We run inspection, mapping and search flights with our own pilots and repair our aircraft ourselves. We need a long-range FPV quadcopter: four rotors, flown through its own camera.

1. Volume: 1,500 aircraft a year.
2. Payload: 6 kg besides the battery. Payload and battery are held by our 20 mm webbing straps.
3. Battery: our eight-cell lithium packs, 29.6 V nominal, 33.6 V full, 16 Ah, 2.5 kg, up to 190 x 75 x 75 mm, with XT90 connectors. Pilots push the connector home with up to 80 N.
4. Hover time on 80% of a pack: at least 10 minutes with full payload and 30 minutes without.
5. For gusts and hard climbs, each rotor gives 54 N in short bursts.
6. Transport: with propellers, battery and video antenna off, it fits a case space of 540 x 540 x 90 mm.
7. Mass without battery and payload: under 2.2 kg.
8. Camera: our standard 20 mm wide unit with M2 side threads. The pilot sets its tilt by hand, from level to at least 35 degrees up.
9. Links: control at 915 MHz and video at 5.8 GHz, to match our ground stations, usable at 10 km in clear sight. The video antenna has an SMA thread and comes off by hand.
10. Use: outdoors in dry weather, up to 40 °C, taking off from grass and gravel.
11. Repair: our technicians change a broken propeller or arm with hand tools and without soldering.
12. The maker has a general workshop for machining, sheet metal, routing, casting, moulding, printing and circuit board assembly. Its suppliers cover stock metals, plastics, sheet laminates, extrusions, motor parts, radio units and standard fasteners.

# The design

**What 10.6 kg in the air asks for**

Aircraft 2.09 kg, battery 2.5 kg and payload 6 kg make 10.6 kg, or 104 N. Each rotor hovers at 26 N and must reach 54 N. At 54 N, four rotors lift 216 N, 2.1 times the loaded weight.

Hover time sets the propeller. For a 370 mm disc, ideal power at 26 N is about 258 W. Four rotors, with the propeller about 68% and the drive 79% efficient, take about 1,920 W, or 65 A. Then 12.8 Ah lasts 12 minutes.

**Rotors, case and pack share one plan**

| Choice | Taken | Alternative | Why the alternative loses |
|---|---|---|---|
| Propeller | 370 mm | 300 mm | Hover current rises to about 80 A: 9.6 minutes, under the target |
| | | 410 mm | Only 9 mm between neighbouring tips |
| Battery and payload | On top | Underneath | Legs for a 75 mm pack make the aircraft about 150 mm high; the case allows 90 |
| Frame | Four bolted arms | One-piece cross | One broken arm scraps the cross and strips the aircraft |
| Arm thickness | 8 mm | 6 mm | At full thrust the motor rises about 10 mm instead of 4 |

The motors stand on a 593 mm diagonal, 419 mm apart along the sides. Tips clear each other by 49 mm. A centred 190 x 75 mm pack has its corners 22 mm outside the discs.

**Arms that come out one at a time**

The arm roots butt on each other between a 3 mm centre plate and a 4 mm base plate. Three M3 screws pass through each arm, 21.6, 46.6 and 66 mm from the centre. Undo them, take the motor off with its leads still soldered, and the arm draws out between the plates. The middle hole lies to one side, so two arms are turned over and one shape serves all four.

At 54 N, the section through the outer bolt hole sees 54 x 230.5 = 12.4 N m. Alone, its 20.8 x 8 mm would carry 56 MPa, against about 400 MPa for carbon laminate along its weave.

Stiffness sets the laminate. Phenolic laminate is insulating, passes radio and routes cleanly, but with its modulus near 7 GPa the motor would rise 54 x 216³ / (3 x 7,000 x 900) = about 29 mm. With some 0.3 kg at its end, the arm would ring near 12 Hz. The frame is 3K T300 carbon laminate, at about 50 GPa along its weave: the motor rises 4 mm and the arm rings near 32 Hz. The weave runs along each arm, and from nose to tail in the plates.

The plates need carbon too. Two arms at full thrust put 2 x 54 x 210 = 22.7 N m across the 70 mm waist. Even if the 3 and 4 mm plates bend singly, with 531 mm⁴ together, they see at most 22,700 x 2 / 531 = 85 MPa. The top plate has 34 mm³ left between its windows. With pack and payload pressing on one point at 2.1 times their 85 N, it sees 2.1 x 85 x 80 / 4 / 34 = 105 MPa. Phenolic laminate bears about 100 MPa, carbon about 400.

A moulded foot stands under each motor. The motor's four M4 screws pass through its 2 mm flange, so it needs no screws of its own. Its leg is closed at the ground, which keeps grit out of the motor's bore.

**Motors that keep the clamp force off the bearings**

Each motor has a 42 x 14 mm stator and turns 450 rpm per volt, which gives 0.021 N m per ampere.

| Per motor | Needed | Available |
|---|---|---|
| Loaded hover | 0.58 N m, 27 A | 0.6 N m lasting |
| Burst, 54 N at 9,000 rpm | 1.2 N m, 58 A | 1.2 N m peak; 80 A bridge |
| Axial load on lower bearing | 54 N | about 125 N, a quarter of its 500 N static rating |

On a full pack the motor would try for 15,000 rpm, so the controller limits it to 23.5 V.

The propeller, the bell's hub and the shaft's collar are clamped together by one M6 nut. Thirty serrations pass the torque straight from bell to propeller. Thrust runs down the shaft to a washer under the lower bearing. The washer's screw seats on the shaft's end, so tightening it cannot squeeze the balls. An O-ring under the collar takes up the end play.

**A 40 mm bay with air through it**

The speed controller, between heat sinks, and the flight controller above it share four stack screws, which end 30 mm over the deck. The 40 mm bay leaves 10 mm above them. It stays open at the sides for cooling air. The transmitter stands behind, over a vent in the centre plate.

The XT90 plug opens flush in the top plate's rear slot, behind the pack. Two M3 screws take the 80 N push, 40 N each. Straps pass through two windows a side that lie clear of the standoffs; the windows' outer edges have over 21 mm of straight length. Wherever the straps bear on the top plate, its edges have to be sanded round, which isn't in the model yet, as a sharp edge of carbon laminate would cut the webbing.

The camera turns on two M2 screws between cheeks. Two set screws run in arcs and stop it at 0 and 40 degrees.

**Antennas behind the frame**

One flexible mount slips over the two tail standoffs. It holds the control dipole's axis 47 mm behind the plates, and leans the video antenna back so that its head stands about 200 mm above the ground, over the propellers and the pack. Carbon laminate blocks radio, so both antennas stand clear of it.

**Pieces at 1,500 aircraft a year**

| Piece | Material | Process | What the process asks |
|---|---|---|---|
| Arms, three plates, cheeks | 3K T300 carbon laminate | Routed | Diamond-coated cutter, dust extraction; inside corners of at least 1.7 mm on arms and plates; relieved tab slots |
| Standoffs | Aluminium 7075-T6 | Turned, tapped | Round bar, same at both ends |
| Motor base, bell | Aluminium 7075-T6 | Turned, milled, anodised | Round seats first, lugs and windows after |
| Flux ring | Mild steel S235 | Turned from tube, nickel plated | Both diameters in one chucking |
| Shaft | Stainless steel 420 | Turned, hardened, ground | Journals ground in one holding |
| Propellers, two hands | PA6-GF30 | Injection moulded | Draft, cored hub |
| Feet | PA6-GF30 | Injection moulded | Draft, leg cored from above |
| Tail mount | TPU | Injection moulded | Upright sleeves, drafted sides |
| Heat sinks | Aluminium 6063-T6 | Extruded, sawn, drilled | Constant section |
| Two controllers | FR4 | Boards, assembled | 30.5 mm hole pattern |

Bought: wound stators, magnets, 696 bearings, camera, transmitter, receiver, antennas, capacitor, plug and fasteners.

**Leads kept off the ground**

Three 16 AWG leads leave under each bell and lie on top of the arm, under two wraps of tape. Where they climb onto the centre plate, its edge, still drawn square, must be sanded round too, as carbon laminate conducts and a sharp edge would cut the silicone. Two 8 AWG leads join plug and speed controller, with a 720 µF capacitor across the pads. The video lead plugs into the transmitter once the tail mount is on.

**Order of assembly and repair**

Base plate, arms and centre plate are bolted first, then standoffs, and motors with their feet. Heat sink, speed controller, capacitor, upper sinks and flight controller follow, then receiver, transmitter, camera and tail. The top plate closes the bay; video antenna and propellers go on last.

A propeller needs one nut. An arm needs the top plate lifted, one lock nut, three M3 screws, four motor screws, which free the foot too, and new tape. A motor needs three solder joints.

**Check against the brief**

1. Volume: processes suit 1,500 a year; not costed.
2. Payload 6 kg: not shown yet for a lasting hover, which takes 0.58 of the motors' 0.6 N m with an assumed propeller efficiency of 68%. The torque at 26 N is to be measured; above 0.6 N m, the motor or propeller must change. Burst thrust suffices, at 2.1 times the weight, and the carbon plates see at most about 105 of the 400 MPa that they bear, a margin of 3.8. The payload has to lie on the pack, centred over the frame; its balance is to be tested.
3. Battery: voltage, plug and straps met. The plug lies 109 mm behind the centre and the rear feet 210 mm, so the 80 N push cannot tip the aircraft; on its bolt heads, 40 mm behind the centre, it would. Pack clearance is 22 mm at rest; arm bending at full thrust takes up to about 2 mm of it.
4. Hover: 12 minutes loaded and about 40 without payload, calculated; to be tested.
5. Burst of 54 N: within the bridge rating but right at the motors' peak rating, with no margin, for about 2 s until the plug's 90 A limit cuts in; to be tested. The moulded blades' stress and bending at 9,000 rpm have to be worked out first.
6. Case: met, 483 x 483 x 89 mm, of which the feet take 11 mm.
7. Mass: 2.09 kg by estimate, only 5% under the limit and so not settled, in which carbon laminate takes an estimated 0.08 kg more than phenolic would, and the feet with their longer screws 0.03 kg; to be weighed.
8. Camera tilt: met, 0 to 40 degrees.
9. Links: frequencies and SMA thread met; 10 km, and taking the video antenna off by hand, to be tested.
10. Outdoor use: dry only, as the bay is open. It stands on four feet, 419 mm apart; on its bolt heads, 48 x 80 mm apart, it would tip easily on grass and gravel with the payload on top. The case leaves 12 mm for lifting the belly and the feet use 11 mm of it, which is little, so take-off from grass and gravel is to be tested. Cooling at 40 °C depends on moving air and is to be tested; the controller cuts back at 110 °C.
11. Repair: met for propellers and arms.

Loaded hover uses 97% of the motors' lasting torque. The 90 A limit allows about 0.75 N m, which is more than they bear for long. So the speed controller sums the heat of each motor's current, less what the motor sheds, and the flight controller warns the pilot in the video picture once the sum passes what a lasting 28 A gives. Loaded hover stays at (0.58 / 0.6)² = 93% of that. The throttle is not cut: 0.6 N m is only 3% over loaded hover, or 0.9 N of thrust, and a payload 20 mm off centre takes 59 x 20 / (4 x 210) = 1.4 N, more than that, on two rotors. Shifted towards one motor, it weighs most on that rotor: 59 x 9 / (2 x 297) = 0.9 N at only 9 mm. For a lasting hover, a full payload has to lie within 9 mm of the centre. Long climbs have to be slow. There is no fuse or main switch; the plug isolates the aircraft.

The heating warning is a setting in the two controllers. How fast the motors heat and cool at 40 °C is to be measured, and the warning set by it and tried, before the aircraft is released for flight.

design.py (build123d, millimetres) builds the pieces and their assembly, and ends with product, the parts list, where each made piece names the folder of its shop programs. Its other words: bodies: what moves as one, the first standing still; joins: how the copies of a body hold; joints: a tree, each at 0 in the pose drawn; holds_by: the pair that keeps a setting, or hand, or load; stops: copies that meet at the end of a range; cables: drawn only; order: each copy with the way it comes from, and how far; show: about six seconds of the product at work; carries: the load of its use; yearly: how many are made in a year; spec: the ratings, loads, sizes and flows of such a product; drives: what moves each axis; tools: tool points with their payload; balances: it walks, flies, swims or balances; tolerances: datums, sizes and fits that matter, by piece. Part 1 of 2:

FILE: design.py
"""Long-range FPV quadcopter. The nose points to -y, the aircraft's left side to +x."""
import functools
import math

from build123d import *


# ---------------------------------------------------------------- frame
DIAGONAL = 593
REACH = DIAGONAL / 2
ARM_ANGLES = (135, 225, 45, 315)            # motors 1 to 4: rear right, front right, rear left, front left
LAMINATE = "3K T300 carbon laminate"
PLATE_T, ARM_T, BAY_H = 3, 8, 40
BASE_Z = 14                                  # the feet hold the bolt heads 11 mm off the ground
BASE_T, NUT_RECESS = 4, (6.6, 1)
ARM_Z = BASE_Z + BASE_T
CENTRE_Z = ARM_Z + ARM_T
DECK_Z = CENTRE_Z + PLATE_T
TOP_Z = DECK_Z + BAY_H
ROOF_Z = TOP_Z + PLATE_T
M2_CLEAR, M3_CLEAR, M4_CLEAR = 2.2, 3.2, 4.3
M3_SINK = 6.8                               # countersink for ISO 10642 M3
CORNER_R = 1.7                              # left by the router's cutter
NOSE_POST, MID_POST, TAIL_POST = (21.5, -99), (24, 40), (16.5, 127.5)
STANDOFF_D, STANDOFF_CHAMFER, STANDOFF_TAP, TAP_ROOM = 6, 0.3, 7.5, 2
STACK = 30.5                                # standard 30.5 x 30.5 board pattern
ARM_BOLT_R = 66
PRESS_NUT_D, PRESS_NUT_H, SMALL_WASHER_T = 4.2, 1.5, 0.3

ARM_ROOT_W, ARM_W, ARM_EAR = 24, 19, 17
ARM_TAPER = (137, 157)
ARM_BUTT = 4                                # the roots butt on each other round a centre gap
ARM_EAR_END = (50, 57)
PAD_EDGE = [(-23.5, ARM_W / 2), (-15.5, 16), (-8.5, 16), (0, 14.3), (8.5, 16), (14.5, 16), (29, 10.3), (42.5, 2.8)]    # from the motor axis
TIP_WINDOW = [(13, 0), (17.5, 9), (40, 0)]
MOTOR_PCD, SHAFT_HOLE = 30, 12              # motor face: 4 x M4 on a 30 mm circle
LANDING_FLANGE, LANDING_D, LANDING_WALL, LANDING_DRAFT = (39, 2), 21, 2.5, 1      # the foot under each motor; its leg clears the screw heads

WAIST, LOBE_SHOULDER, LOBE_TIP = 35, 69, 80
# Right halves of outlines and windows, (x, y).
NOSE_EDGE = [(0, -100), (9.5, -113.5), (18, -113), (28, -101), (26.5, -90)]
TAIL_EDGE = [(23.5, 100), (21.3, 133), (12, 133), (0, 119)]
TOP_EDGE = [(26.5, -68), (29.5, -45), (29.5, -36), (27, -30), (27, 27), (29.5, 34), (29.5, 42), (26, 65)]
NOSE_WINDOW = [(3.3, -76), (3.3, -54.5), (15, -50), (18.5, -67.5)]
TOP_WINDOWS = [NOSE_WINDOW,
               [(3.3, 1), (3.3, 25.5), (19, 31.5), (19, -25)],
               [(3.3, 36), (3.3, 59), (19, 64.5), (17.5, 39)],
               [(3.3, 67), (3.3, 92), (15, 96.5), (17.5, 71)]]
TOP_KITE = [(0, -47), (16, -39), (0, -7)]
TOP_SLOT = [(0, 101.5), (13.5, 102.5), (12, 115.5), (0, 114.5)]
REAR_VENT = [(0, 58), (7, 75), (0, 92)]     # air for the video transmitter
BASE_END, BASE_WAIST_R = 46, 15

# ---------------------------------------------------------------- camera bay
CAMERA_W, CAMERA_BACK, CAMERA_FRONT = 20, 10, 11    # standard 20 mm micro camera, M2 side holes
LENS_D, LENS_NECK, LENS_END = 17, 14, 26
CAMERA_PIVOT, CAMERA_TILT, TILT_MOST = (-106.5, DECK_Z + 18), 28, 40
STOP_R = 7                                  # a set screw in the camera runs in an arc and ends the tilt
STOP_OUT, CAMERA_TAP = 2.5, 4
CHEEK_X = CAMERA_W / 2
CHEEK_FRONT = [(-114, BAY_H), (-130.5, 19.5), (-128, 13.5), (-112.5, 0)]     # (y, height over the deck)
CHEEK_BACK = [(-87, 0), (-87, 9), (-94, 21), (-92, BAY_H)]
TAB_Y, TAB_L, TAB_PLAY = -101.5, 9, 0.2     # tabs and their slots
CHEEK_SLOTS = [(-106.5, 27.5, 10), (-113.3, 22.7, 8), (-114.5, 15, 14), (-98, 6.5, 4)]   # y, height, length
CHEEK_SLOT_W, CHEEK_SLOT_LEAN, RELIEF_D = 2.2, -35, 2

# ---------------------------------------------------------------- motor 4214, heights from the arm's top
STATOR_D, STATOR_H, STATOR_Z, SLOTS, POLES = 42, 14, 13, 12, 14
STATOR_TOP = STATOR_Z + STATOR_H
YOKE_D, TOOTH_W, SHOE_T, SHOE_ARC = 24, 4.4, 1.7, 24      # the teeth, inside the coils, carry the magnets' flux unsaturated
COIL_TURNS = [(3.1, 1.8), (3.5, 2.3), (3.9, 2.7), (4.3, 2.9)]    # half width and overhang, from the yoke outward
COIL_R, TURN_W = 12.3, 1.7
AIR_GAP, MAGNET_T, MAGNET_H, MAGNET_ARC = 0.4, 2.4, 15, 20
RING_T = 2.7                                # the flux ring carries the magnets' flux at under 1.7 T
MAGNET_TOP = STATOR_Z + MAGNET_H
MAGNET_R = STATOR_D / 2 + AIR_GAP
RING_ID = 2 * (MAGNET_R + MAGNET_T)
RING_SEAT = RING_ID + 2 * RING_T
BOND = 0.04                                 # play of a bonded seat
BELL_D, BELL_Z, BELL_TOP, BELL_CEILING, BELL_INSIDE = 55.6, 11, 34, 31.5, 45
BELL_RIM, BELL_NECK_D, BELL_NECK_H, BELL_CONE_D, SEAT_Z = (2.9, 1.6), 24, 1, 38, 38
SERRATIONS, SERRATION_R, SERRATION_DEPTH = 30, 5, 0.4       # 90 degree grooves that grip the propeller's hub
RING_Z, RING_H = 12, 15
POCKET_PLAY, POCKET_CORNER = 0.05, 1.55     # a pocket in the bell for each magnet's end: play a side
SPOKES, SPOKE_W, WINDOW_R, WINDOW_Z = 10, 2, (12.5, 24.3), BELL_CEILING - 1
BEARING_ID, BEARING_OD, BEARING_W, BEARING_SPLIT = 6, 15, 5, 8.9      # 696ZZ with C3 clearance
SHIELD_D, SHIELD_DEPTH, BALL_D = 13, 0.2, 2.8
BALL_R = (BEARING_ID + BEARING_OD) / 4
BEARING_SEAT, JOURNAL_D = BEARING_OD - 0.015, BEARING_ID - 0.015      # the outer rings are pressed in; the shaft slides through the inner ones by hand
O_RING_CORD, O_RING_GAP = 1.5, 1.15         # O-ring 6 x 1.5 under the shaft's collar: takes up the end play and preloads the bearings
COLLAR_Z = STATOR_TOP + O_RING_GAP
WASHER_D, WASHER_T = 9, 0.8                 # ISO 7093 M3; carries the thrust to the lower inner ring
LOW_BEARING_Z, TOP_BEARING_Z = 3, STATOR_TOP - BEARING_W
FOOT_D, FOOT_H, LUG_D, LUG_FILLET = 23, 6, 8.5, 3.5
TUBE_D, STATOR_SEAT, TUBE_BORE = 21.5, 19, 13
SHAFT_D, SHAFT_PRESS, COLLAR_D, SHAFT_TOP, SHAFT_THREAD_Z, SHAFT_TAP = 5.99, 6.03, 9, 62.5, 49, 7
SHAFT_Z = LOW_BEARING_Z                     # the retaining screw seats on the shaft and cannot nip the bearings
TIP_HOLE_D, TIP_HOLE_DEPTH = 2.5, 2
LEAD_IN, SHAFT_TIP, SHAFT_PRESS_TOP = 0.4, 0.8, SEAT_Z - 0.5
LEAD_R, LEAD_Z, LEAD_D, LEAD_PITCH = 17, 7.5, 3, 3.2    # 16 AWG silicone leads, which leave under the bell's skirt
BOOT_L, BOOT_H = 3.6, 5.8

# ---------------------------------------------------------------- propeller
BLADES, HUB_D, HUB_H, HUB_BORE, HUB_DRAFT, HUB_EDGE = 3, 25, 14, 6.1, 0.6, 0.8
HUB_ROOM, HUB_ROOF, HUB_RIB, ROOM_DRAFT = (6.3, 9.6), 3.5, 2, 1     # cored from below
EDGE_LAND, CAMBER = 0.6, 0.04               # blunt blade edges
# radius, leading edge, trailing edge, their heights, thickness
BLADE = [(6, 8, -8, 11.3, 3.6, 4.4), (14, 9.8, -10.5, 12.7, 3.3, 4.4), (22, 11.2, -12.7, 14.3, 3.4, 4.3), (32, 12.3, -14.4, 15.6, 3.7, 4.1),
         (46, 12.9, -15, 16, 4.3, 3.8), (63, 13.3, -13.9, 15.2, 4.9, 3.4), (80, 13.4, -12.6, 14.2, 5.5, 3.1), (100, 13.3, -10.7, 13.3, 6.2, 2.7),
         (120, 12.8, -9, 12.7, 7, 2.4), (139, 11.9, -7.6, 12.1, 8, 2.1), (155, 10.7, -6.3, 11.7, 8.7, 1.8), (167, 9, -5.2, 11.5, 9.4, 1.5),
         (176, 6.5, -4.3, 11.4, 10, 1.3), (181.5, 3.8, -3.7, 11.3, 10.5, 1.1), (185, 0.8, -3.2, 11.2, 10.8, 1)]
AEROFOIL = [(0, 0), (0.04, 0.42), (0.13, 0.82), (0.3, 1), (0.5, 0.9), (0.75, 0.54), (1, 0)]      # share of the chord, of the thickness
PROP_ANGLES = (-1, 58, 57, -15)
CLOCKWISE, ANTICLOCKWISE = (0, 3), (1, 2)
NUT_FLANGE, NUT_AF, NUT_H = 14.2, 10, 9.1   # DIN 6926 M6

# ---------------------------------------------------------------- electronics
BOARD_T, BOARD_HOLE, BOARD_R = 1.6, 4, 3
GROMMET_D, GROMMET_LIP, SINK_H, SPACER_H, NUT_M3_H = 6.5, 2, 6, 3, 2.4
ESC_W, ESC_L, ESC_TAB = 64, 60, (28, 8)
ESC_Z = DECK_Z + PRESS_NUT_H + SINK_H + GROMMET_LIP
PHASE_X, PHASE_PITCH, BATTERY_PAD = 29.2, 8, (7, 34.2)
PHASE_DRILL, BATTERY_DRILL, ESC_SOCKET_Y = 1.8, 4.4, -26.5
SINK_W, SINK_L, SINK_BASE, SINK_Z = 54, 46, 1.7, DECK_Z + PRESS_NUT_H      # heat sink under the speed controller
SINK_HOLE, SINK_ROOM, FIN_T, FIN_H, FIN_X = 3.4, 2.5, 1.2, 4.8, (0, 3.2, 6.4, 9.6, 20.8, 23.6, 26.4)
FET_X, FET_H, PAD_W, PAD_T, PAD_SQUEEZE = 22.9, 1, 7, 1, 0.3      # a gap pad on each of the four rows of transistors
LAND_GAP = FET_H + PAD_T - PAD_SQUEEZE      # from the board to a sink's land
UPPER_SINK_T, UPPER_FINS = 2, ((20.2, 3), (23, 4.5), (25.8, 4.5))       # a sink on each upper row; x and height of its fins
UPPER_SINK_Z = ESC_Z + BOARD_T + GROMMET_LIP
FC_W = 44
FC_Z = UPPER_SINK_Z + UPPER_SINK_T + SPACER_H + GROMMET_LIP
FC_EDGE = 18.7                              # middle of the sockets along the edges
CAP_D, CAP_L, CAP_Y = 16, 30, 46.5          # axial can across the battery pads
VTX_SIZE, VTX_Y, VTX_FOOT, VTX_HOLES = (34, 38, 12), 76, 4, 25.5      # standard 25.5 x 25.5 pattern
VTX_SOCKET_Z, MMCX_NOSE, MMCX_BODY = 9, (2.4, 3), (3.5, 8)      # MMCX antenna socket and plug: diameter, length
RX_SIZE, RX_Y = (12, 17, 4), 108
XT90_SIZE, XT90_Y, XT90_PINS, XT90_CUP = (21, 10.3, 19), 108.5, 11, (7.5, 7)    # XT90 panel plug, its mouth flush in the top plate's rear slot, its cups sleeved
XT90_FLANGE, XT90_HOLES = (40, 15, 4.5), 32     # the flange lies under the plate, and has two M3 nuts
BATTERY_LEAD_D = 6.4                        # 8 AWG silicone
TAPE_AT, TAPE_W, TAPE_T = (170, 235), 19, 0.3      # tape round each arm and the leads on top of it

# ---------------------------------------------------------------- tail
MOUNT_AT = Vector(0, TAIL_POST[1], DECK_Z)
SLEEVE_D, SLEEVE_BORE, MOUNT_DRAFT = 11.4, 6.1, 0.6
DIPOLE_Y, DIPOLE_Z, DIPOLE_L, DIPOLE_WIRE, DIPOLE_SLEEVE = 180, DECK_Z + 3.3, 175, 2, 4.6
EYE_X, EYE_D, EYE_W, EYE_BORE, EYE_GAP = 28.5, 9.6, 4, 4.2, 3     # the eyes open downward, and pinch the antenna's sleeve
DIPOLE_SLEEVE_L = 68
STRUT_W, STRUT_H, STRUT_END_H = 4, 12, 5.5
BRIDGE_Z, BRIDGE_H, BRIDGE_W, SHELF_W, SHELF_T = 9, 12.5, 4.5, 15, 3
BRIDGE_DRAFT = 4                            # the mould's halves shut on each other along the bridge's face
CHANNEL_W, CHANNEL_Z = 8.3, 17              # the ribs under the shelf hold the SMA jack's flats
SMA_AT, SMA_LEAN, SMA_D, SMA_HOLE, SMA_AF = (145.5, DECK_Z + 16), 37, 6.35, 6.5, 8     # SMA bulkhead, 1/4-36
SMA_NUT_H, SMA_STUD, SMA_PLUG_Z, SMA_PITCH = 2, 9, 3, 0.706
STALK_D, STALK_START, STALK_R, STALK_BEND = 4.6, 22, 345, 23.7
HEAD = [(3, 0), (3.2, 3.5), (5.5, 7.5), (18.2, 7.5), (13.6, 23), (0, 23.4)]     # half section of the antenna's cap
HEAD_SEAM = (17.1, 11.2)                    # radius and height of the seam between its halves


# ================================================================ helpers
def both_sides(half):
    """A closed outline from its right half."""
    return half + [(-x, y) for x, y in reversed(half) if x]


def on_arm(along, across, angle=45):
    """A point of an arm in plan."""
    a = math.radians(angle)
    return along * math.cos(a) - across * math.sin(a), along * math.sin(a) + across * math.cos(a)


def pair(x, y):
    return [(x, y), (-x, y)]


def four(x, y):
    return pair(x, y) + pair(x, -y)


def rounded(points, radius=CORNER_R):
    """A polygon with every corner rounded."""
    if sum(a[0] * b[1] - a[1] * b[0] for a, b in zip(points, points[1:] + points[:1])) < 0:
        points = points[::-1]
    face = Face(Wire.make_polygon(points))
    return face.fillet_2d(radius, face.vertices())


def turned(points):
    """The half section (radius, height) of a round piece."""
    return Face(Wire.make_polygon([(r, 0, z) for r, z in points]))


def sector(inner, outer, arc):
    """A piece of a ring, about +x."""
    ends = [[on_arm(r, 0, a) for a in (-arc / 2, 0, arc / 2)] for r in (outer, inner)]
    return Face(Wire([Edge.make_three_point_arc(*ends[0]), Edge.make_line(ends[0][2], ends[1][2]),
                      Edge.make_three_point_arc(*ends[1][::-1]), Edge.make_line(ends[1][0], ends[0][0])]))


UP = (Align.CENTER, Align.CENTER, Align.MIN)
DOWN = (Align.CENTER, Align.CENTER, Align.MAX)
MID_POSTS = four(*MID_POST)
END_POSTS = pair(*NOSE_POST) + pair(*TAIL_POST)
POSTS = MID_POSTS + END_POSTS
STACK_HOLES = four(STACK / 2, STACK / 2)
ARM_BOLTS = [on_arm(ARM_BOLT_R, 0, a) for a in ARM_ANGLES]
VTX_SCREWS = [(x, VTX_Y + y) for x, y in four(VTX_HOLES / 2, VTX_HOLES / 2)]
PLUG_SCREWS = pair(XT90_HOLES / 2, XT90_Y)
MOTOR_HOLES = [on_arm(MOTOR_PCD / 2, 0, a) for a in ARM_ANGLES]
TAB_SLOTS = pair(CHEEK_X + PLATE_T / 2, TAB_Y)
ARM_HOLES = [(STACK / math.sqrt(2), 0), on_arm(*MID_POST, -45), (ARM_BOLT_R, 0)]


def clamp_edge(inner_x):
    """The right half of the outline over the arm roots, from front to rear; it starts and ends at inner_x."""
    half, offset = ARM_ROOT_W / 2, ARM_ROOT_W / math.sqrt(2)
    rear = [(WAIST, WAIST - offset), on_arm(LOBE_SHOULDER, -half), on_arm(LOBE_TIP, 0), on_arm(LOBE_SHOULDER, half), (inner_x, inner_x + offset)]
    return [(x, -y) for x, y in reversed(rear)] + rear


def tab_slot():
    """The slot for a cheek's tab, its square corners relieved sideways for the cutter."""
    w, l = PLATE_T + TAB_PLAY, TAB_L + TAB_PLAY
    with BuildSketch() as slot:
        Rectangle(w, l)
        with GridLocations(0, l - CHEEK_SLOT_W, 1, 2):
            SlotCenterToCenter(w, CHEEK_SLOT_W)
    return slot.sketch


TAB_SLOT = tab_slot()


def make_arm():
    """One shape for all four: two lie turned over."""
    shaft = [(ARM_TAPER[0], ARM_ROOT_W / 2), (ARM_TAPER[1], ARM_W / 2)] + [(REACH + x, y) for x, y in PAD_EDGE]
    root = [(ARM_EAR_END[1], ARM_ROOT_W / 2), (ARM_EAR_END[0], ARM_EAR), (ARM_EAR, ARM_EAR), (ARM_BUTT, ARM_BUTT), (ARM_BUTT, -ARM_BUTT), (ARM_ROOT_W / 2, -ARM_ROOT_W / 2)]
    window = [(REACH + x, y) for x, y in TIP_WINDOW] + [(REACH + TIP_WINDOW[1][0], -TIP_WINDOW[1][1])]
    with BuildPart() as arm:
        with BuildSketch():
            add(rounded(root + [(x, -y) for x, y in shaft] + shaft[::-1], 3))
            add(rounded(window), mode=Mode.SUBTRACT)
        extrude(amount=ARM_T)
        with Locations(*ARM_HOLES):
            Hole(M3_CLEAR / 2)
        with Locations((REACH, 0)):
            Hole(SHAFT_HOLE / 2)
            with Locations(*MOTOR_HOLES):
                Hole(M4_CLEAR / 2)
    return arm.part


def make_centre_plate():
    with BuildPart() as plate:
        with BuildSketch():
            add(rounded(both_sides(NOSE_EDGE + clamp_edge(NOSE_EDGE[-1][0]) + TAIL_EDGE)))
            for window in (NOSE_WINDOW, [(-x, y) for x, y in NOSE_WINDOW], both_sides(REAR_VENT)):
                add(rounded(window), mode=Mode.SUBTRACT)
            with Locations(*TAB_SLOTS):
                add(TAB_SLOT, mode=Mode.SUBTRACT)
        extrude(amount=PLATE_T)
        with Locations(*POSTS, *VTX_SCREWS):
            Hole(M3_CLEAR / 2)
        with Locations(*STACK_HOLES):
            Hole(PRESS_NUT_D / 2)
        with Locations(*[(x, y, PLATE_T) for x, y in ARM_BOLTS]):
            CounterSinkHole(M3_CLEAR / 2, M3_SINK / 2, counter_sink_angle=90)
    return plate.part


def make_base_plate():
    """Drawn underside up."""
    half = clamp_edge(BASE_END - ARM_ROOT_W / math.sqrt(2))
    with BuildPart() as plate:
        with BuildSketch() as outline:
            Polygon(*both_sides(half), align=None)
            corners = [(v.X, v.Y) for v in outline.vertices() if abs(v.X) > WAIST + 0.01 or abs(v.Y) > BASE_END + 0.01]
            fillet([v for v in outline.vertices() if (v.X, v.Y) not in corners], BASE_WAIST_R)
            fillet([v for v in outline.vertices() if any(math.dist((v.X, v.Y), c) < 0.01 for c in corners)], CORNER_R)
        extrude(amount=BASE_T)
        with Locations(*MID_POSTS, *STACK_HOLES):
            Hole(M3_CLEAR / 2)
        with Locations(*[(x, y, BASE_T) for x, y in ARM_BOLTS]):
            CounterBoreHole(PRESS_NUT_D / 2, NUT_RECESS[0] / 2, NUT_RECESS[1])
    return plate.part


def make_top_plate():
    windows = TOP_WINDOWS + [[(-x, y) for x, y in w] for w in TOP_WINDOWS] + [both_sides(TOP_KITE), both_sides(TOP_SLOT)]
    with BuildPart() as plate:
        with BuildSketch():
            add(rounded(both_sides(NOSE_EDGE + TOP_EDGE + TAIL_EDGE)))
            for window in windows:
                add(rounded(window), mode=Mode.SUBTRACT)
            with Locations(*TAB_SLOTS):
                add(TAB_SLOT, mode=Mode.SUBTRACT)
        extrude(amount=PLATE_T)
        with Locations(*PLUG_SCREWS):
            Hole(M3_CLEAR / 2)
        with Locations(*[(x, y, PLATE_T) for x, y in POSTS]):
            CounterSinkHole(M3_CLEAR / 2, M3_SINK / 2, counter_sink_angle=90)
    return plate.part


def make_camera_cheek():
    """Drawn flat: x is the aircraft's y, and y the height over the deck."""
    pivot = (CAMERA_PIVOT[0], CAMERA_PIVOT[1] - DECK_Z)
    play = math.degrees((M2_CLEAR - 2) / 2 / STOP_R)
    with BuildPart() as cheek:
        with BuildSketch():
            add(rounded(CHEEK_FRONT + CHEEK_BACK))
            with Locations((TAB_Y, BAY_H / 2)):
                Rectangle(TAB_L, BAY_H + 2 * PLATE_T)
                with Locations(*four((TAB_L + RELIEF_D) / 2, BAY_H / 2)):      # reliefs at the tabs' roots
                    Circle(RELIEF_D / 2, mode=Mode.SUBTRACT)
            for y, height, length in CHEEK_SLOTS:
                with Locations((y, height)):
                    SlotOverall(length, CHEEK_SLOT_W, rotation=CHEEK_SLOT_LEAN, mode=Mode.SUBTRACT)
            SlotArc(Edge.make_circle(STOP_R, Plane(pivot), play - TILT_MOST, -play), M2_CLEAR, mode=Mode.SUBTRACT)
        extrude(amount=PLATE_T)
        with Locations(pivot):
            Hole(M2_CLEAR / 2)
    return cheek.part


def make_standoff():
    with BuildPart() as post:
        Cylinder(STANDOFF_D / 2, BAY_H, align=UP)
        chamfer(post.edges().filter_by(GeomType.CIRCLE), STANDOFF_CHAMFER)
        with Locations(Pos(0, 0, BAY_H), Rot(180, 0, 0)):
            Cylinder(1.5, STANDOFF_TAP, align=DOWN, mode=Mode.SUBTRACT)     # M3 at both ends
            Cylinder(1.25, STANDOFF_TAP + TAP_ROOM, align=DOWN, mode=Mode.SUBTRACT)
    return post.part


def make_landing_foot():
    """Drawn underside up: a flange for the motor's screws, and a leg cored from the arm's side and closed at the ground."""
    r, lean, floor = LANDING_D / 2, math.tan(math.radians(LANDING_DRAFT)), ARM_Z - LANDING_WALL
    edge, flange = LANDING_FLANGE[0] / 2, LANDING_FLANGE[1]
    with BuildPart() as foot:
        revolve(turned([(r - LANDING_WALL, 0), (edge, 0), (edge, flange), (r, flange), (r - ARM_Z * lean, ARM_Z - 1), (r - ARM_Z * lean - 1, ARM_Z),
                        (0, ARM_Z), (0, floor), (r - LANDING_WALL - floor * lean, floor)]), Axis.Z)
        with Locations(*MOTOR_HOLES):
            Hole(M4_CLEAR / 2)
    return foot.part


# ================================================================ motor
def make_motor_base():
    seat, bore, c = BEARING_SEAT / 2, TUBE_BORE / 2, LEAD_IN
    spigot, low = (STATOR_SEAT - BOND) / 2, LOW_BEARING_Z + BEARING_W
    with BuildPart() as base:
        with BuildSketch() as foot:
            Circle(FOOT_D / 2)
            with PolarLocations(MOTOR_PCD / 4, 4, 45):
                SlotCenterToCenter(MOTOR_PCD / 2, LUG_D)
            fillet([v for v in foot.vertices() if abs(math.hypot(v.X, v.Y) - FOOT_D / 2) < 0.01 and v.X * v.Y], LUG_FILLET)
        extrude(amount=FOOT_H)
        revolve(turned([(0, FOOT_H), (TUBE_D / 2, FOOT_H), (TUBE_D / 2, STATOR_Z), (spigot, STATOR_Z), (spigot, STATOR_TOP - c), (spigot - c, STATOR_TOP), (0, STATOR_TOP)]), Axis.Z)
        revolve(turned([(0, 0), (seat + c, 0), (seat, c), (seat, low), (bore, low), (bore, TOP_BEARING_Z), (seat, TOP_BEARING_Z),
                        (seat, STATOR_TOP - c), (seat + c, STATOR_TOP), (0, STATOR_TOP)]), Axis.Z, mode=Mode.SUBTRACT)
        with Locations(*MOTOR_HOLES):
            Hole(2)     # M4
    return base.part


def bell_window():
    """The opening between two spokes, about +x."""
    half = 180 / SPOKES
    spokes = [Rot(0, 0, a) * Face.make_rect(2 * BELL_D, SPOKE_W) for a in (-half, half)]
    face = sector(*WINDOW_R, 2 * half).cut(*spokes).face()
    return face.fillet_2d(1.6, face.vertices())


def magnet_pocket():
    """The room for a magnet's end, about +x. Its round corners lie beyond the magnet, over the flux ring's end."""
    half = MAGNET_ARC / 2 + math.degrees(POCKET_PLAY / MAGNET_R)
    face = sector(MAGNET_R - 2 * POCKET_CORNER, RING_SEAT / 2 - 0.1, 2 * half)
    return face.fillet_2d(POCKET_CORNER, face.vertices())


def make_bell():
    """One piece from the skirt to the serrated propeller seat. The teeth between its pockets space the magnets and stop the flux ring."""
    r, seat, c, shoulder = BELL_D / 2, RING_SEAT / 2, LEAD_IN, RING_Z + RING_H
    with BuildPart() as groove:
        with BuildSketch(Plane.YZ.offset(SERRATION_R)):
            Polygon((0, -SERRATION_DEPTH), *pair(2 * SERRATION_DEPTH, SERRATION_DEPTH), align=None)
        extrude(amount=BELL_NECK_D / 2 + 0.3 - SERRATION_R)
        with Locations((SERRATION_R, 0)):
            Cone(0, 2 * SERRATION_DEPTH, 2 * SERRATION_DEPTH)
    with BuildPart() as bell:
        revolve(turned([(seat + c, BELL_Z), (r - c, BELL_Z), (r, BELL_Z + c), (r, BELL_TOP - BELL_RIM[1]), (r - BELL_RIM[0], BELL_TOP), (BELL_CONE_D / 2, BELL_TOP),
                        (BELL_NECK_D / 2, SEAT_Z - BELL_NECK_H), (BELL_NECK_D / 2, SEAT_Z), (BEARING_ID / 2, SEAT_Z), (BEARING_ID / 2, BELL_CEILING + c), (BEARING_ID / 2 + c, BELL_CEILING),
                        (BELL_INSIDE / 2, BELL_CEILING), (BELL_INSIDE / 2, shoulder), (seat, shoulder), (seat, BELL_Z + c)]), Axis.Z)
        with BuildSketch(Plane.XY.offset(SEAT_Z)):
            with PolarLocations(0, SPOKES):
                add(bell_window())
        extrude(amount=WINDOW_Z - SEAT_Z, mode=Mode.SUBTRACT)
        with BuildSketch(Plane.XY.offset(shoulder)):
            with PolarLocations(0, POLES):
                add(magnet_pocket())
        extrude(amount=MAGNET_TOP - shoulder, mode=Mode.SUBTRACT)
        with Locations((0, 0, SEAT_Z)), PolarLocations(0, SERRATIONS):
            add(groove.part, mode=Mode.SUBTRACT)
    return bell.part


def make_flux_ring():
    with BuildPart() as ring:
        Cylinder((RING_SEAT - BOND) / 2, RING_H, align=UP)
        Hole(RING_ID / 2)
        chamfer(ring.edges().filter_by(GeomType.CIRCLE), LEAD_IN)
    return ring.part


def make_shaft():
    r, journal, press, c = SHAFT_D / 2, JOURNAL_D / 2, SHAFT_PRESS / 2, LEAD_IN
    with BuildPart() as shaft:
        revolve(turned([(0, SHAFT_Z), (journal - c, SHAFT_Z), (journal, SHAFT_Z + c), (journal, COLLAR_Z), (COLLAR_D / 2, COLLAR_Z), (COLLAR_D / 2, BELL_CEILING),
                        (press, BELL_CEILING), (press, SHAFT_PRESS_TOP), (r, SHAFT_PRESS_TOP), (r, SHAFT_TOP - SHAFT_TIP), (r - SHAFT_TIP, SHAFT_TOP), (0, SHAFT_TOP)]), Axis.Z)      # M6 from SHAFT_THREAD_Z up
        with Locations((0, 0, SHAFT_Z)):
            Cylinder(1.5, SHAFT_TAP, align=UP, mode=Mode.SUBTRACT)      # M3
            Cylinder(1.25, SHAFT_TAP + TAP_ROOM, align=UP, mode=Mode.SUBTRACT)
        with Locations((0, 0, SHAFT_TOP)):
            Hole(TIP_HOLE_D / 2, TIP_HOLE_DEPTH)
    return shaft.part


def make_shaft_washer():
    return make_ring(M3_CLEAR, WASHER_D, WASHER_T)


def make_o_ring():
    with BuildPart() as ring:
        Torus((BEARING_ID + O_RING_CORD) / 2, O_RING_CORD / 2)
    return ring.part


def make_magnet():
    with BuildPart() as magnet:
        extrude(sector(MAGNET_R, MAGNET_R + MAGNET_T - BOND / 2, MAGNET_ARC), MAGNET_H, dir=(0, 0, 1))
    return magnet.part


def make_stator_core():
    with BuildPart() as core:
        with BuildSketch():
            Circle(YOKE_D / 2)
            with PolarLocations(0, SLOTS):
                Rectangle((STATOR_D - SHOE_T) / 2, TOOTH_W, align=(Align.MIN, Align.CENTER))
                add(sector(STATOR_D / 2 - SHOE_T, STATOR_D / 2, SHOE_ARC))
            Circle(STATOR_SEAT / 2, mode=Mode.SUBTRACT)
        extrude(amount=STATOR_H)
    return core.part


def make_stator_winding():
    """Twelve coils, the ring of their links, and the block where the three leads leave."""
    with BuildPart() as coil:
        for k, (half, over) in enumerate(COIL_TURNS):
            with BuildSketch(Plane.YZ.offset(COIL_R + k * TURN_W)):
                with Locations((0, STATOR_H / 2)):
                    RectangleRounded(2 * half, STATOR_H + 2 * over, half - 0.8)
                    Rectangle(TOOTH_W, STATOR_H, mode=Mode.SUBTRACT)
            extrude(amount=TURN_W)
    with BuildPart() as winding:
        with PolarLocations(0, SLOTS):
            add(coil.part)
        revolve(turned([(COIL_R + 0.5, -1), (COIL_R + 0.5, -2.5), (COIL_R + 2, -2.5), (COIL_R + 2, -1)]), Axis.Z)
        with Locations((-LEAD_R, 0, LEAD_Z - BOOT_L / 2 - STATOR_Z)):
            Box(BOOT_L, 3 * LEAD_PITCH, BOOT_H, align=UP)
    return winding.part


def make_inner_ring():
    with BuildPart() as ring:
        Cylinder(BEARING_SPLIT / 2, BEARING_W, align=UP)
        Hole(BEARING_ID / 2)
        with Locations((0, 0, BEARING_W / 2)):
            Torus(BALL_R, BALL_D / 2 + 0.04, mode=Mode.SUBTRACT)       # raceway
    return ring.part


def make_outer_ring():
    with BuildPart() as ring:
        Cylinder(BEARING_OD / 2, BEARING_W, align=UP)
        Hole(BEARING_SPLIT / 2 + 0.05)
        with Locations((0, 0, BEARING_W / 2)):
            Torus(BALL_R, BALL_D / 2)
        with Locations(Pos(0, 0, BEARING_W), Rot(180, 0, 0)):
            Cylinder(SHIELD_D / 2, SHIELD_DEPTH, align=DOWN, mode=Mode.SUBTRACT)
    return ring.part


# ================================================================ propeller
def camber_point(row, share, hand):
    """A point of a blade's mean line; hand is 1 for anticlockwise, -1 for clockwise."""
    r, lead, trail, lead_z, trail_z, _ = row
    return Vector(r, hand * (lead + (trail - lead) * share), lead_z + (trail_z - lead_z) * share + 4 * CAMBER * (lead - trail) * share * (1 - share))


def blade_section(row, hand):
    skins = [[camber_point(row, share, hand) + Vector(0, 0, side * (EDGE_LAND + (row[5] - EDGE_LAND) * full) / 2) for share, full in AEROFOIL] for side in (1, -1)]
    back, face = (Edge.make_spline(points, parameters=[math.sqrt(share) + share for share, _ in AEROFOIL]) for points in skins)
    return Wire([back, Edge.make_line(skins[0][-1], skins[1][-1]), face, Edge.make_line(skins[1][0], skins[0][0])])


@functools.cache
def propeller(hand):
    lean, depth = math.tan(math.radians(ROOM_DRAFT)), HUB_H - HUB_ROOF
    blade = Solid.make_loft([blade_section(row, hand) for row in BLADE])
    with BuildPart() as room:
        revolve(turned([(HUB_ROOM[0], 0), (HUB_ROOM[1], 0), (HUB_ROOM[1] - depth * lean, depth), (HUB_ROOM[0] + depth * lean, depth)]), Axis.Z)
        with BuildSketch(Plane.YZ):
            Trapezoid(HUB_RIB, depth, 90 + ROOM_DRAFT, align=(Align.CENTER, Align.MIN))
        rib = extrude(amount=HUB_D / 2, mode=Mode.PRIVATE)
        with PolarLocations(0, 2 * BLADES):
            add(rib, mode=Mode.SUBTRACT)
    with BuildPart() as prop:
        Cone(HUB_D / 2, HUB_D / 2 - HUB_H * math.tan(math.radians(HUB_DRAFT)), HUB_H, align=UP, rotation=(0, 0, 60))
        fillet(prop.edges().sort_by(Axis.Z)[-1], HUB_EDGE)
        with PolarLocations(0, BLADES):
            add(blade)
        add(room.part, mode=Mode.SUBTRACT)
        Hole(HUB_BORE / 2)
    return prop.part


def make_cw_propeller():
    return propeller(-1)


def make_ccw_propeller():
    return propeller(1)


def make_propeller_nut():
    with BuildPart() as nut:
        revolve(turned([(0, 0), (NUT_FLANGE / 2, 0), (NUT_FLANGE / 2, 1.1), (NUT_AF / 2 - 0.2, 2.2), (NUT_AF / 2 - 0.2, NUT_H - 0.8), (NUT_AF / 2 - 1, NUT_H), (0, NUT_H)]), Axis.Z)
        with BuildSketch():
            RegularPolygon(NUT_AF / 2, 6, major_radius=False)
        extrude(amount=NUT_H - 2.2)
        Hole(3)
    return nut.part


# ================================================================ boards
def make_speed_controller():
    half = [(ESC_W / 2, -ESC_L / 2), (ESC_W / 2, ESC_L / 2), (ESC_TAB[0] / 2, ESC_L / 2), (ESC_TAB[0] / 2, ESC_L / 2 + ESC_TAB[1])]
    with BuildPart() as board:
        extrude(rounded(both_sides(half), BOARD_R), BOARD_T)
        with Locations(*STACK_HOLES):
            Hole(BOARD_HOLE / 2)
        with GridLocations(2 * PHASE_X, PHASE_PITCH, 2, 6):     # plated, for the motor leads
            Hole(PHASE_DRILL / 2)
        with Locations(*pair(*BATTERY_PAD)):
            Hole(BATTERY_DRILL / 2)
    return board.part


def make_heat_sink():
    """An extruded section, fins down and along the flight. Two rails stand on the press nuts and carry the grommets; two lands rise to the transistors."""
    top, land = ESC_Z - SINK_ROOM - SINK_Z, SINK_ROOM - LAND_GAP
    with BuildPart() as sink:
        with BuildSketch(Plane.XZ):
            with Locations((0, top)):
                Rectangle(SINK_W, SINK_BASE, align=(Align.CENTER, Align.MAX))
            with Locations(*pair(STACK / 2, SINK_H / 2)):
                Rectangle(GROMMET_D, SINK_H)
            with Locations(*pair(FET_X, top + land / 2)):
                Rectangle(PAD_W, land)
            with Locations(*[(side * x, top - SINK_BASE) for x in FIN_X for side in (1, -1)]):
                Rectangle(FIN_T, FIN_H, align=(Align.CENTER, Align.MAX))
        extrude(amount=SINK_L / 2, both=True)
        with Locations(*STACK_HOLES):
            Hole(SINK_HOLE / 2)
    return sink.part


def make_upper_heat_sink():
    """An extruded section for the left row; the right one is turned round. Its flange lies on two grommets, at z = 0."""
    inner, outer = (STACK - GROMMET_D) / 2, FET_X + PAD_W / 2
    with BuildPart() as sink:
        with BuildSketch(Plane.XZ):
            with Locations((inner, 0)):
                Rectangle(outer - inner, UPPER_SINK_T, align=Align.MIN)
            with Locations((FET_X, 0)):
                Rectangle(PAD_W, GROMMET_LIP - LAND_GAP, align=(Align.CENTER, Align.MAX))
            for x, height in UPPER_FINS:
                with Locations((x, UPPER_SINK_T)):
                    Rectangle(FIN_T, height, align=(Align.CENTER, Align.MIN))
        extrude(amount=SINK_L / 2, both=True)
        with GridLocations(0, STACK, 1, 2), Locations((STACK / 2, 0)):
            Hole(SINK_HOLE / 2)
    return sink.part


def make_thermal_pad():
    with BuildPart() as pad:
        Box(PAD_W, SINK_L, PAD_T)
    return pad.part


def make_flight_controller():
    with BuildPart() as board:
        with BuildSketch():
            RectangleRounded(FC_W, FC_W, BOARD_R)
        extrude(amount=BOARD_T)
        with Locations(*STACK_HOLES):
            Hole(BOARD_HOLE / 2)
    return board.part


# ================================================================ tail
def sma_plane(origin=(0, 0, 0)):
    """The face that the video antenna stands on."""
    return Plane(Vector(0, *SMA_AT) - Vector(origin), x_dir=(1, 0, 0), z_dir=(0, math.sin(math.radians(SMA_LEAN)), math.cos(math.radians(SMA_LEAN))))


def on_shelf(along, over):
    """A point (y, z) in the mount, from the middle of the antenna's shelf."""
    p = sma_plane(MOUNT_AT).from_local_coords((0, along, over))
    return p.Y, p.Z


def shelf_channel():
    """The room between the two ribs under the shelf, in the mount."""
    with BuildPart() as room:
        with BuildSketch(Plane.YZ):
            Polygon((-BRIDGE_W, 0), on_shelf(SHELF_W * 1.5, -SHELF_T), on_shelf(-SHELF_W / 2, -SHELF_T), (-BRIDGE_W, CHANNEL_Z), align=None)
        extrude(amount=SHELF_W, both=True)
        with BuildSketch():
            Rectangle(CHANNEL_W + 0.3, 6 * SHELF_W)
        extrude(amount=BAY_H, taper=MOUNT_DRAFT, mode=Mode.INTERSECT)
    return room.part


def make_tail_mount():
    """Its origin lies on the deck, between the tail standoffs. Its sides lean in upward."""
    x, lean, half = TAIL_POST[0], math.tan(math.radians(MOUNT_DRAFT)), SHELF_W / 2
    eye = Vector(EYE_X, DIPOLE_Y, DIPOLE_Z) - MOUNT_AT
    channel = shelf_channel()
    with BuildPart() as tongue:
        with BuildSketch(Plane.YZ):
            Polygon((0, BRIDGE_Z), (on_shelf(half, -SHELF_T)[0], BRIDGE_Z), on_shelf(half + 0.1, -0.5), on_shelf(half - 0.5, 0), on_shelf(-half, 0), (0, BRIDGE_Z + BRIDGE_H - 0.5), align=None)
        extrude(amount=SHELF_W, both=True)
        with BuildSketch():
            Rectangle(SHELF_W, 4 * SHELF_W)
        extrude(amount=BAY_H, taper=MOUNT_DRAFT, mode=Mode.INTERSECT)
        with Locations(sma_plane(MOUNT_AT)):
            Cylinder(SMA_HOLE / 2, 2 * SHELF_T + 1, mode=Mode.SUBTRACT)
    with BuildPart() as mount:
        with Locations((x, 0)):
            Cone(SLEEVE_D / 2, SLEEVE_D / 2 - BAY_H * lean, BAY_H, align=UP)
        for y, middle, width, height in ((0, x, STRUT_W, STRUT_H), (eye.Y - EYE_D / 3, eye.X - 0.2, STRUT_W - 1, STRUT_END_H)):
            with BuildSketch(Plane.XZ.offset(-y)), Locations((middle, 0)):
                Trapezoid(width, height, 90 - 2 * MOUNT_DRAFT, align=(Align.CENTER, Align.MIN))
        loft()
        with BuildSketch(Plane(eye)):
            with Locations((0, EYE_BORE / 2)):
                Trapezoid(EYE_W, (EYE_D - EYE_BORE) / 2, 86, align=(Align.CENTER, Align.MIN))
        revolve(axis=Axis(eye, (1, 0, 0)))
        with Locations(eye):
            Box(2 * EYE_W, EYE_GAP, EYE_D, align=DOWN, mode=Mode.SUBTRACT)
        mirror(about=Plane.YZ)
        with BuildSketch(Plane.XY.offset(BRIDGE_Z)):
            Rectangle(2 * x, BRIDGE_W)
        extrude(amount=BRIDGE_H, taper=BRIDGE_DRAFT)
        add(tongue.part)
        add(channel, mode=Mode.SUBTRACT)
        with Locations(*pair(x, 0)):
            Cylinder(SLEEVE_BORE / 2, BAY_H, align=UP, mode=Mode.SUBTRACT)
    return mount.part


def make_video_antenna():
    """SMA plug, boot, bent coaxial stalk and cap; z is the plug's axis."""
    bend = math.radians(STALK_BEND)
    top = Plane((0, -STALK_R * (1 - math.cos(bend)), STALK_START + STALK_R * math.sin(bend)), x_dir=(1, 0, 0), z_dir=(0, -math.sin(bend), math.cos(bend)))
    with BuildPart() as cap:
        revolve(turned([(0, 0)] + HEAD), Axis.Z)
        fillet(cap.edges().filter_by(GeomType.CIRCLE).sort_by(SortBy.RADIUS)[-2:], 1.8)
        with Locations((0, 0, HEAD_SEAM[1])):
            Torus(HEAD_SEAM[0], 0.3, mode=Mode.SUBTRACT)
    with BuildPart() as antenna:
        with BuildSketch(Plane.XY.offset(SMA_PLUG_Z)):
            RegularPolygon(SMA_AF / 2, 6, major_radius=False)
        extrude(amount=8)
        revolve(turned([(0, SMA_STUD), (3.8, SMA_STUD), (3.6, STALK_START - 2), (STALK_D / 2 + 0.4, STALK_START + 8), (0, STALK_START + 8)]), Axis.Z)
        with BuildSketch(Plane.XY.offset(STALK_START)):
            Circle(STALK_D / 2)
        revolve(axis=Axis((0, -STALK_R, STALK_START), (1, 0, 0)), revolution_arc=STALK_BEND)
        with Locations(top.offset(-0.5)):
            add(cap.part)
        Cylinder(SMA_D / 2, SMA_STUD, align=UP, mode=Mode.SUBTRACT)
    return antenna.part


def make_sma_jack():
    with BuildPart() as jack:
        with BuildSketch(Plane.XY.offset(-SHELF_T)):
            RegularPolygon(SMA_AF / 2, 6, major_radius=False, rotation=30)
        extrude(amount=-SMA_NUT_H)
        revolve(turned([(0, SMA_STUD), (SMA_D / 2, SMA_STUD), (SMA_D / 2, -SHELF_T), (1.8, -SHELF_T), (1.8, -SHELF_T - 5), (0, -SHELF_T - 5)]), Axis.Z)
    return jack.part


def make_mmcx_plug():
    """The transmitter's end of the coaxial lead: it pushes in, once the tail mount is on."""
    with BuildPart() as plug:
        Cylinder(MMCX_NOSE[0] / 2, MMCX_NOSE[1], align=DOWN)
        chamfer(plug.edges().sort_by(Axis.Z)[0], 0.3)
        Cylinder(MMCX_BODY[0] / 2, MMCX_BODY[1], align=UP)
    return plug.part


def make_receiver_antenna():
    end, r = DIPOLE_L / 2, DIPOLE_WIRE / 2
    with BuildPart() as antenna:
        with BuildSketch():
            Polygon((0, 0), (end, 0), (end, 1.4), (end - 11, 1.4), (end - 12, r), (DIPOLE_SLEEVE_L / 2 + 1, r), (DIPOLE_SLEEVE_L / 2, DIPOLE_SLEEVE / 2), (0, DIPOLE_SLEEVE / 2), align=None)
        revolve(axis=Axis.X)
        mirror(about=Plane.YZ)
        with BuildSketch():
            RectangleRounded(11, 7, 2)
        extrude(amount=3.2, both=True)
        Cylinder(2, 13, rotation=(90, 0, 0), align=UP)
    return antenna.part


# ================================================================ bought units
def make_camera():
    """The lens looks along -y; the origin is on the tilt axis."""
    with BuildPart() as camera:
        with BuildSketch(Plane.XZ.offset(-CAMERA_BACK)):
            RectangleRounded(CAMERA_W, CAMERA_W, 2)
        extrude(amount=CAMERA_BACK + CAMERA_FRONT)
        chamfer(camera.faces().sort_by(Axis.Y)[0].edges(), 1.2)
        with BuildSketch():
            Polygon((0, -CAMERA_FRONT), (0, 1 - LENS_END), (LENS_D / 2 - 1, 1 - LENS_END), (LENS_D / 2 - 1, -LENS_END), (LENS_D / 2, -LENS_END),
                    (LENS_D / 2, 8 - LENS_END), (LENS_NECK / 2, 10 - LENS_END), (LENS_NECK / 2, -CAMERA_FRONT), align=None)
        revolve(axis=Axis.Y)
        with Locations(*pair(CAMERA_W / 2, 0), *pair(CAMERA_W / 2, STOP_R)):
            Cylinder(1, 2 * CAMERA_TAP, rotation=(0, 90, 0), mode=Mode.SUBTRACT)     # M2
    return camera.part


def make_camera_lens():
    r = LENS_D / 2 - 1
    with BuildPart() as lens:
        with BuildSketch():
            with BuildLine():
                Polyline((0, -LENS_END - 1.5), (0, 1 - LENS_END), (r, 1 - LENS_END), (r, -LENS_END))
                TangentArc((0, -LENS_END - 1.5), (r, -LENS_END), tangent=(1, 0))
            make_face()
        revolve(axis=Axis.Y)
    return lens.part


def make_video_transmitter():
    """A finned case on four tapped feet."""
    w, l, h = VTX_SIZE
    with BuildPart() as unit:
        with BuildSketch(Plane.XY.offset(VTX_FOOT)):
            RectangleRounded(w, l, 3)
        extrude(amount=h)
        with Locations((0, 0, VTX_FOOT + h)):
            with GridLocations(w, 3, 2, 8), Locations((0, 0, -1.5)):
                Box(8, 1.6, 6, align=DOWN, mode=Mode.SUBTRACT)
            with GridLocations(3, l, 7, 2):
                Box(1.6, 10, 5, align=DOWN, mode=Mode.SUBTRACT)
            Cylinder(10, 1.5, align=DOWN, mode=Mode.SUBTRACT)       # fan
            Cylinder(4, 1.5, align=DOWN)
            with GridLocations(w - 7, l - 7, 2, 2):       # the case's screws
                Cylinder(2.3, 1.5, align=DOWN, mode=Mode.SUBTRACT)
                Cylinder(1.8, 1.5, align=DOWN)
        with Locations((w / 2, -l / 4, VTX_FOOT + 2.2)):        # channel button
            Cylinder(1.6, 1.6, rotation=(0, 90, 0))
        with Locations((0, l / 2, VTX_SOCKET_Z)):
            Cylinder(MMCX_NOSE[0] / 2, MMCX_NOSE[1], rotation=(-90, 0, 0), align=DOWN, mode=Mode.SUBTRACT)
        with Locations(*four(VTX_HOLES / 2, VTX_HOLES / 2)):
            Cylinder(3, VTX_FOOT, align=UP)
            Cylinder(1.5, 7, align=UP, mode=Mode.SUBTRACT)      # M3
    return unit.part


def make_receiver():
    with BuildPart() as unit:
        Box(*RX_SIZE, align=UP)
        fillet(unit.edges().filter_by(Axis.Y), 1)
    return unit.part


def make_battery_plug():
    """XT90 male panel plug: the shroud opens upward at z = 0, one plate's thickness over the flange; the sleeved solder cups hang below."""
    w, l, h = XT90_SIZE
    with BuildPart() as plug:
        Box(w, l, h, align=DOWN)
        chamfer(plug.edges().filter_by(Axis.Z).group_by(Axis.X)[0], 2.5)
        with BuildSketch(Plane.XY.offset(-PLATE_T)):
            SlotOverall(*XT90_FLANGE[:2])
            with Locations(*pair(XT90_HOLES / 2, 0)):
                Circle(1.5, mode=Mode.SUBTRACT)     # M3
        extrude(amount=-XT90_FLANGE[2])
        with Locations((0.6, 0)):
            Box(w - 3.6, l - 2.4, h - 7, align=DOWN, mode=Mode.SUBTRACT)
        with Locations(*[(x, y, -2) for x, y in pair(XT90_PINS / 2, 0)]):
            Cylinder(2.25, h - 4, align=DOWN)
        with Locations(*[(x, y, -h) for x, y in pair(XT90_PINS / 2, 0)]):
            Cylinder(XT90_CUP[0] / 2, XT90_CUP[1], align=DOWN)
    return plug.part


def make_capacitor():
    with BuildPart() as can:
        Cylinder(CAP_D / 2, CAP_L, rotation=(0, 90, 0))
        fillet(can.edges().filter_by(GeomType.CIRCLE), 0.8)
    return can.part


def make_lead_tape():
    """Wound round the arm, whose top is at z = 0, and round the three leads that lie on it."""
    edge, side = 1.5 * LEAD_PITCH, ARM_W / 2
    inside = [(side, -ARM_T), (side, 0), (edge, LEAD_D - 0.5), (edge - 0.9, LEAD_D + 0.2)]
    with BuildPart() as tape:
        with BuildSketch(Plane.YZ):
            section = Polygon(*both_sides(inside), align=None)
            offset(amount=TAPE_T)
            add(section, mode=Mode.SUBTRACT)
        extrude(amount=TAPE_W / 2, both=True)
    return tape.part


def make_grommet():
    with BuildPart() as grommet:
        revolve(turned([(1.5, -GROMMET_LIP), (GROMMET_D / 2, -GROMMET_LIP), (GROMMET_D / 2, 0), (BOARD_HOLE / 2, 0), (BOARD_HOLE / 2, BOARD_T),
                        (GROMMET_D / 2, BOARD_T), (GROMMET_D / 2, BOARD_T + GROMMET_LIP), (1.5, BOARD_T + GROMMET_LIP)]), Axis.Z)
    return grommet.part


# ================================================================ fasteners
def make_ring(bore, outside, height):
    with BuildPart() as ring:
        Cylinder(outside / 2, height, align=UP)
        Hole(bore / 2)
    return ring.part


def make_screw(d, length, head, key):
    """head: its half section (radius, height), from the shank to the top."""
    with BuildPart() as screw:
        revolve(turned([(0, -length), (0.4 * d, -length), (d / 2, 0.1 * d - length)] + head + [(0, head[-1][1])]), Axis.Z)
        with BuildSketch(Plane.XY.offset(head[-1][1])):
            RegularPolygon(key / 2, 6, major_radius=False)
        extrude(amount=-0.4 * d, mode=Mode.SUBTRACT)
    return screw.part


def make_cap_screw(d, length):
    r = {2: 1.9, 3: 2.75}[d]
    return make_screw(d, length, [(d / 2, 0), (r, 0), (r, 0.9 * d), (r - 0.1 * d, d)], d - 0.5)


def make_button_screw(d, length):
    return make_screw(d, length, [(d / 2, 0), (0.95 * d, 0), (0.95 * d, 0.1 * d), (0.75 * d, 0.38 * d), (0.42 * d, 0.55 * d)], d / 2 + 0.5)


def make_sunk_screw(length):
    return make_screw(3, length, [(1.5, -1.86), (3.36, 0)], 2)


def make_set_screw():
    return make_screw(2, 6, [(1, 0)], 0.9)


def make_nut(bore, across, height, collar=0):
    with BuildPart() as nut:
        with BuildSketch():
            RegularPolygon(across / 2, 6, major_radius=False)
        extrude(amount=height)
        if collar:
            Cylinder(across / 2 - 0.2, height + collar, align=UP)
        Hole(bore / 2)
    return nut.part


def make_press_nut():
    with BuildPart() as nut:
        Cylinder(3.15, PRESS_NUT_H, align=UP)
        Cylinder(PRESS_NUT_D / 2, 0.9, align=DOWN)
        Hole(1.5)
    return nut.part

# ================================================================ places
ARMS = [Rot(0, 0, a) for a in ARM_ANGLES]
MOTORS = [arm * Pos(REACH, 0, CENTRE_Z) for arm in ARMS]
PROPS = [Pos(motor.position) * Pos(0, 0, SEAT_Z) * Rot(0, 0, a) for motor, a in zip(MOTORS, PROP_ANGLES)]
CAMERA = Pos(0, *CAMERA_PIVOT) * Rot(-CAMERA_TILT, 0, 0)
VTX_SOCKET = Pos(0, VTX_Y + VTX_SIZE[1] / 2, DECK_Z + VTX_SOCKET_Z) * Rot(-90, 0, 0)
OVER = Rot(180, 0, 0)
PRESS_NUTS = [Pos(x, y, BASE_Z + NUT_RECESS[1]) * OVER for x, y in ARM_BOLTS] + [Pos(x, y, DECK_Z) for x, y in STACK_HOLES]
PADS = [Pos(x, y, ESC_Z + z) for z in (PAD_T / 2 - LAND_GAP, BOARD_T + LAND_GAP - PAD_T / 2) for x, y in pair(FET_X, 0)]
CAMERA_SCREWS = [CAMERA * Pos(side * (CHEEK_X + PLATE_T), 0, 0) * Rot(0, side * 90, 0) for side in (1, -1)]
CAMERA_STOPS = [CAMERA * Pos(side * (CHEEK_X + STOP_OUT), STOP_R, 0) * Rot(0, side * 90, 0) for side in (1, -1)]

if __name__ == "__main__":
    arm, cheek, standoff, tape = make_arm(), make_camera_cheek(), make_standoff(), make_lead_tape()
    base, core, winding, inner, outer = make_motor_base(), make_stator_core(), make_stator_winding(), make_inner_ring(), make_outer_ring()
    bell, ring, magnet, shaft, washer = make_bell(), make_flux_ring(), make_magnet(), make_shaft(), make_shaft_washer()
    o_ring, upper_sink, foot = make_o_ring(), make_upper_heat_sink(), make_landing_foot()
    prop_nut, press_nut, grommet, spacer = make_propeller_nut(), make_press_nut(), make_grommet(), make_ring(M3_CLEAR, 6, SPACER_H)
    lock_nut, small_washer, stop_screw, pad = make_nut(3, 5.5, NUT_M3_H, 1.6), make_ring(M2_CLEAR, 5, SMALL_WASHER_T), make_set_screw(), make_thermal_pad()
    arm_bolt, top_screw = make_sunk_screw(16), make_sunk_screw(8)
    post_bolt, stack_screw, camera_screw = make_cap_screw(3, 20), make_button_screw(3, 45), make_cap_screw(2, 6)
    deck_screw, shaft_screw, motor_screw = make_button_screw(3, 8), make_button_screw(3, 6), make_button_screw(4, 16)
    assembly = Compound(children=[
        Pos(0, 0, CENTRE_Z) * make_centre_plate(),  # Centre plate-1
        Pos(0, 0, ARM_Z) * OVER * make_base_plate(),  # Base plate-1
        Pos(0, 0, TOP_Z) * make_top_plate(),  # Top plate-1
        *[at * (Pos(0, 0, CENTRE_Z) * OVER if i in CLOCKWISE else Pos(0, 0, ARM_Z)) * arm for i, at in enumerate(ARMS)],  # Arm
        *[Plane.YZ.offset(x).location * Pos(0, DECK_Z) * cheek for x in (CHEEK_X, -CHEEK_X - PLATE_T)],  # Camera cheek
        *[Pos(x, y, DECK_Z) * standoff for x, y in POSTS],  # Standoff
        *[at * press_nut for at in PRESS_NUTS],  # Press nut
        *[Pos(x, y, DECK_Z) * arm_bolt for x, y in ARM_BOLTS],  # Arm bolt, thread lock
        *[Pos(x, y, BASE_Z) * OVER * post_bolt for x, y in MID_POSTS],  # Standoff bolt, thread lock
        *[Pos(x, y, CENTRE_Z) * OVER * deck_screw for x, y in END_POSTS + VTX_SCREWS],  # Deck screw, thread lock
        *[Pos(x, y, ROOF_Z) * top_screw for x, y in POSTS],  # Top screw, thread lock
        *[at * base for at in MOTORS],  # Motor base
        *[at * Pos(0, 0, STATOR_Z) * core for at in MOTORS],  # Stator core
        *[at * Pos(0, 0, STATOR_Z) * winding for at in MOTORS],  # Stator winding
        *[at * Pos(0, 0, z) * outer for at in MOTORS for z in (LOW_BEARING_Z, TOP_BEARING_Z)],  # Bearing outer ring
        *[at * Pos(0, 0, z) * inner for at in MOTORS for z in (LOW_BEARING_Z, TOP_BEARING_Z)],  # Bearing inner ring
        *[at * bell for at in MOTORS],  # Rotor bell
        *[at * Pos(0, 0, RING_Z) * ring for at in MOTORS],  # Flux ring
        *[at * Pos(0, 0, STATOR_Z) * Rot(0, 0, 360 * k / POLES) * magnet for at in MOTORS for k in range(POLES)],  # Magnet
        *[at * shaft for at in MOTORS],  # Motor shaft
        *[at * Pos(0, 0, COLLAR_Z - O_RING_GAP / 2) * o_ring for at in MOTORS],  # Shaft O-ring
        *[at * Pos(0, 0, SHAFT_Z) * OVER * washer for at in MOTORS],  # Shaft washer
        *[at * Pos(0, 0, SHAFT_Z - WASHER_T) * OVER * shaft_screw for at in MOTORS],  # Shaft screw, thread lock
        *[at * Pos(0, 0, -ARM_T) * OVER * foot for at in MOTORS],  # Landing foot
        *[at * Pos(x, y, -ARM_T - LANDING_FLANGE[1]) * OVER * motor_screw for at in MOTORS for x, y in MOTOR_HOLES],  # Motor screw, thread lock
        *[PROPS[i] * make_cw_propeller() for i in CLOCKWISE],  # CW propeller
        *[PROPS[i] * make_ccw_propeller() for i in ANTICLOCKWISE],  # CCW propeller
        *[at * Pos(0, 0, HUB_H) * prop_nut for at in PROPS],  # Propeller nut
        *[at * Pos(r, 0, CENTRE_Z) * tape for at in ARMS for r in TAPE_AT],  # Lead tape
        *[Pos(x, y, BASE_Z) * OVER * stack_screw for x, y in STACK_HOLES],  # Stack screw, thread lock
        Pos(0, 0, SINK_Z) * make_heat_sink(),  # Heat sink-1
        *[Pos(0, 0, UPPER_SINK_Z) * Rot(0, 0, a) * upper_sink for a in (0, 180)],  # Upper heat sink
        *[at * pad for at in PADS],  # Thermal pad
        *[Pos(x, y, FC_Z - GROMMET_LIP - SPACER_H) * spacer for x, y in STACK_HOLES],  # Spacer
        *[Pos(x, y, z) * grommet for z in (ESC_Z, FC_Z) for x, y in STACK_HOLES],  # Grommet
        *[Pos(x, y, FC_Z + BOARD_T + GROMMET_LIP) * lock_nut for x, y in STACK_HOLES],  # Lock nut
        Pos(0, 0, ESC_Z) * make_speed_controller(),  # Speed controller-1
        Pos(0, 0, FC_Z) * make_flight_controller(),  # Flight controller-1
        Pos(0, CAP_Y, DECK_Z + CAP_D / 2) * make_capacitor(),  # Capacitor-1
        Pos(0, VTX_Y, DECK_Z) * make_video_transmitter(),  # Video transmitter-1
        Pos(0, RX_Y, DECK_Z) * make_receiver(),  # Receiver-1
        CAMERA * make_camera(),  # Camera-1
        CAMERA * make_camera_lens(),  # Camera lens-1
        *[at * small_washer for at in CAMERA_SCREWS],  # Camera washer
        *[at * Pos(0, 0, SMALL_WASHER_T) * camera_screw for at in CAMERA_SCREWS],  # Camera screw, thread lock
        *[at * stop_screw for at in CAMERA_STOPS],  # Stop screw, thread lock
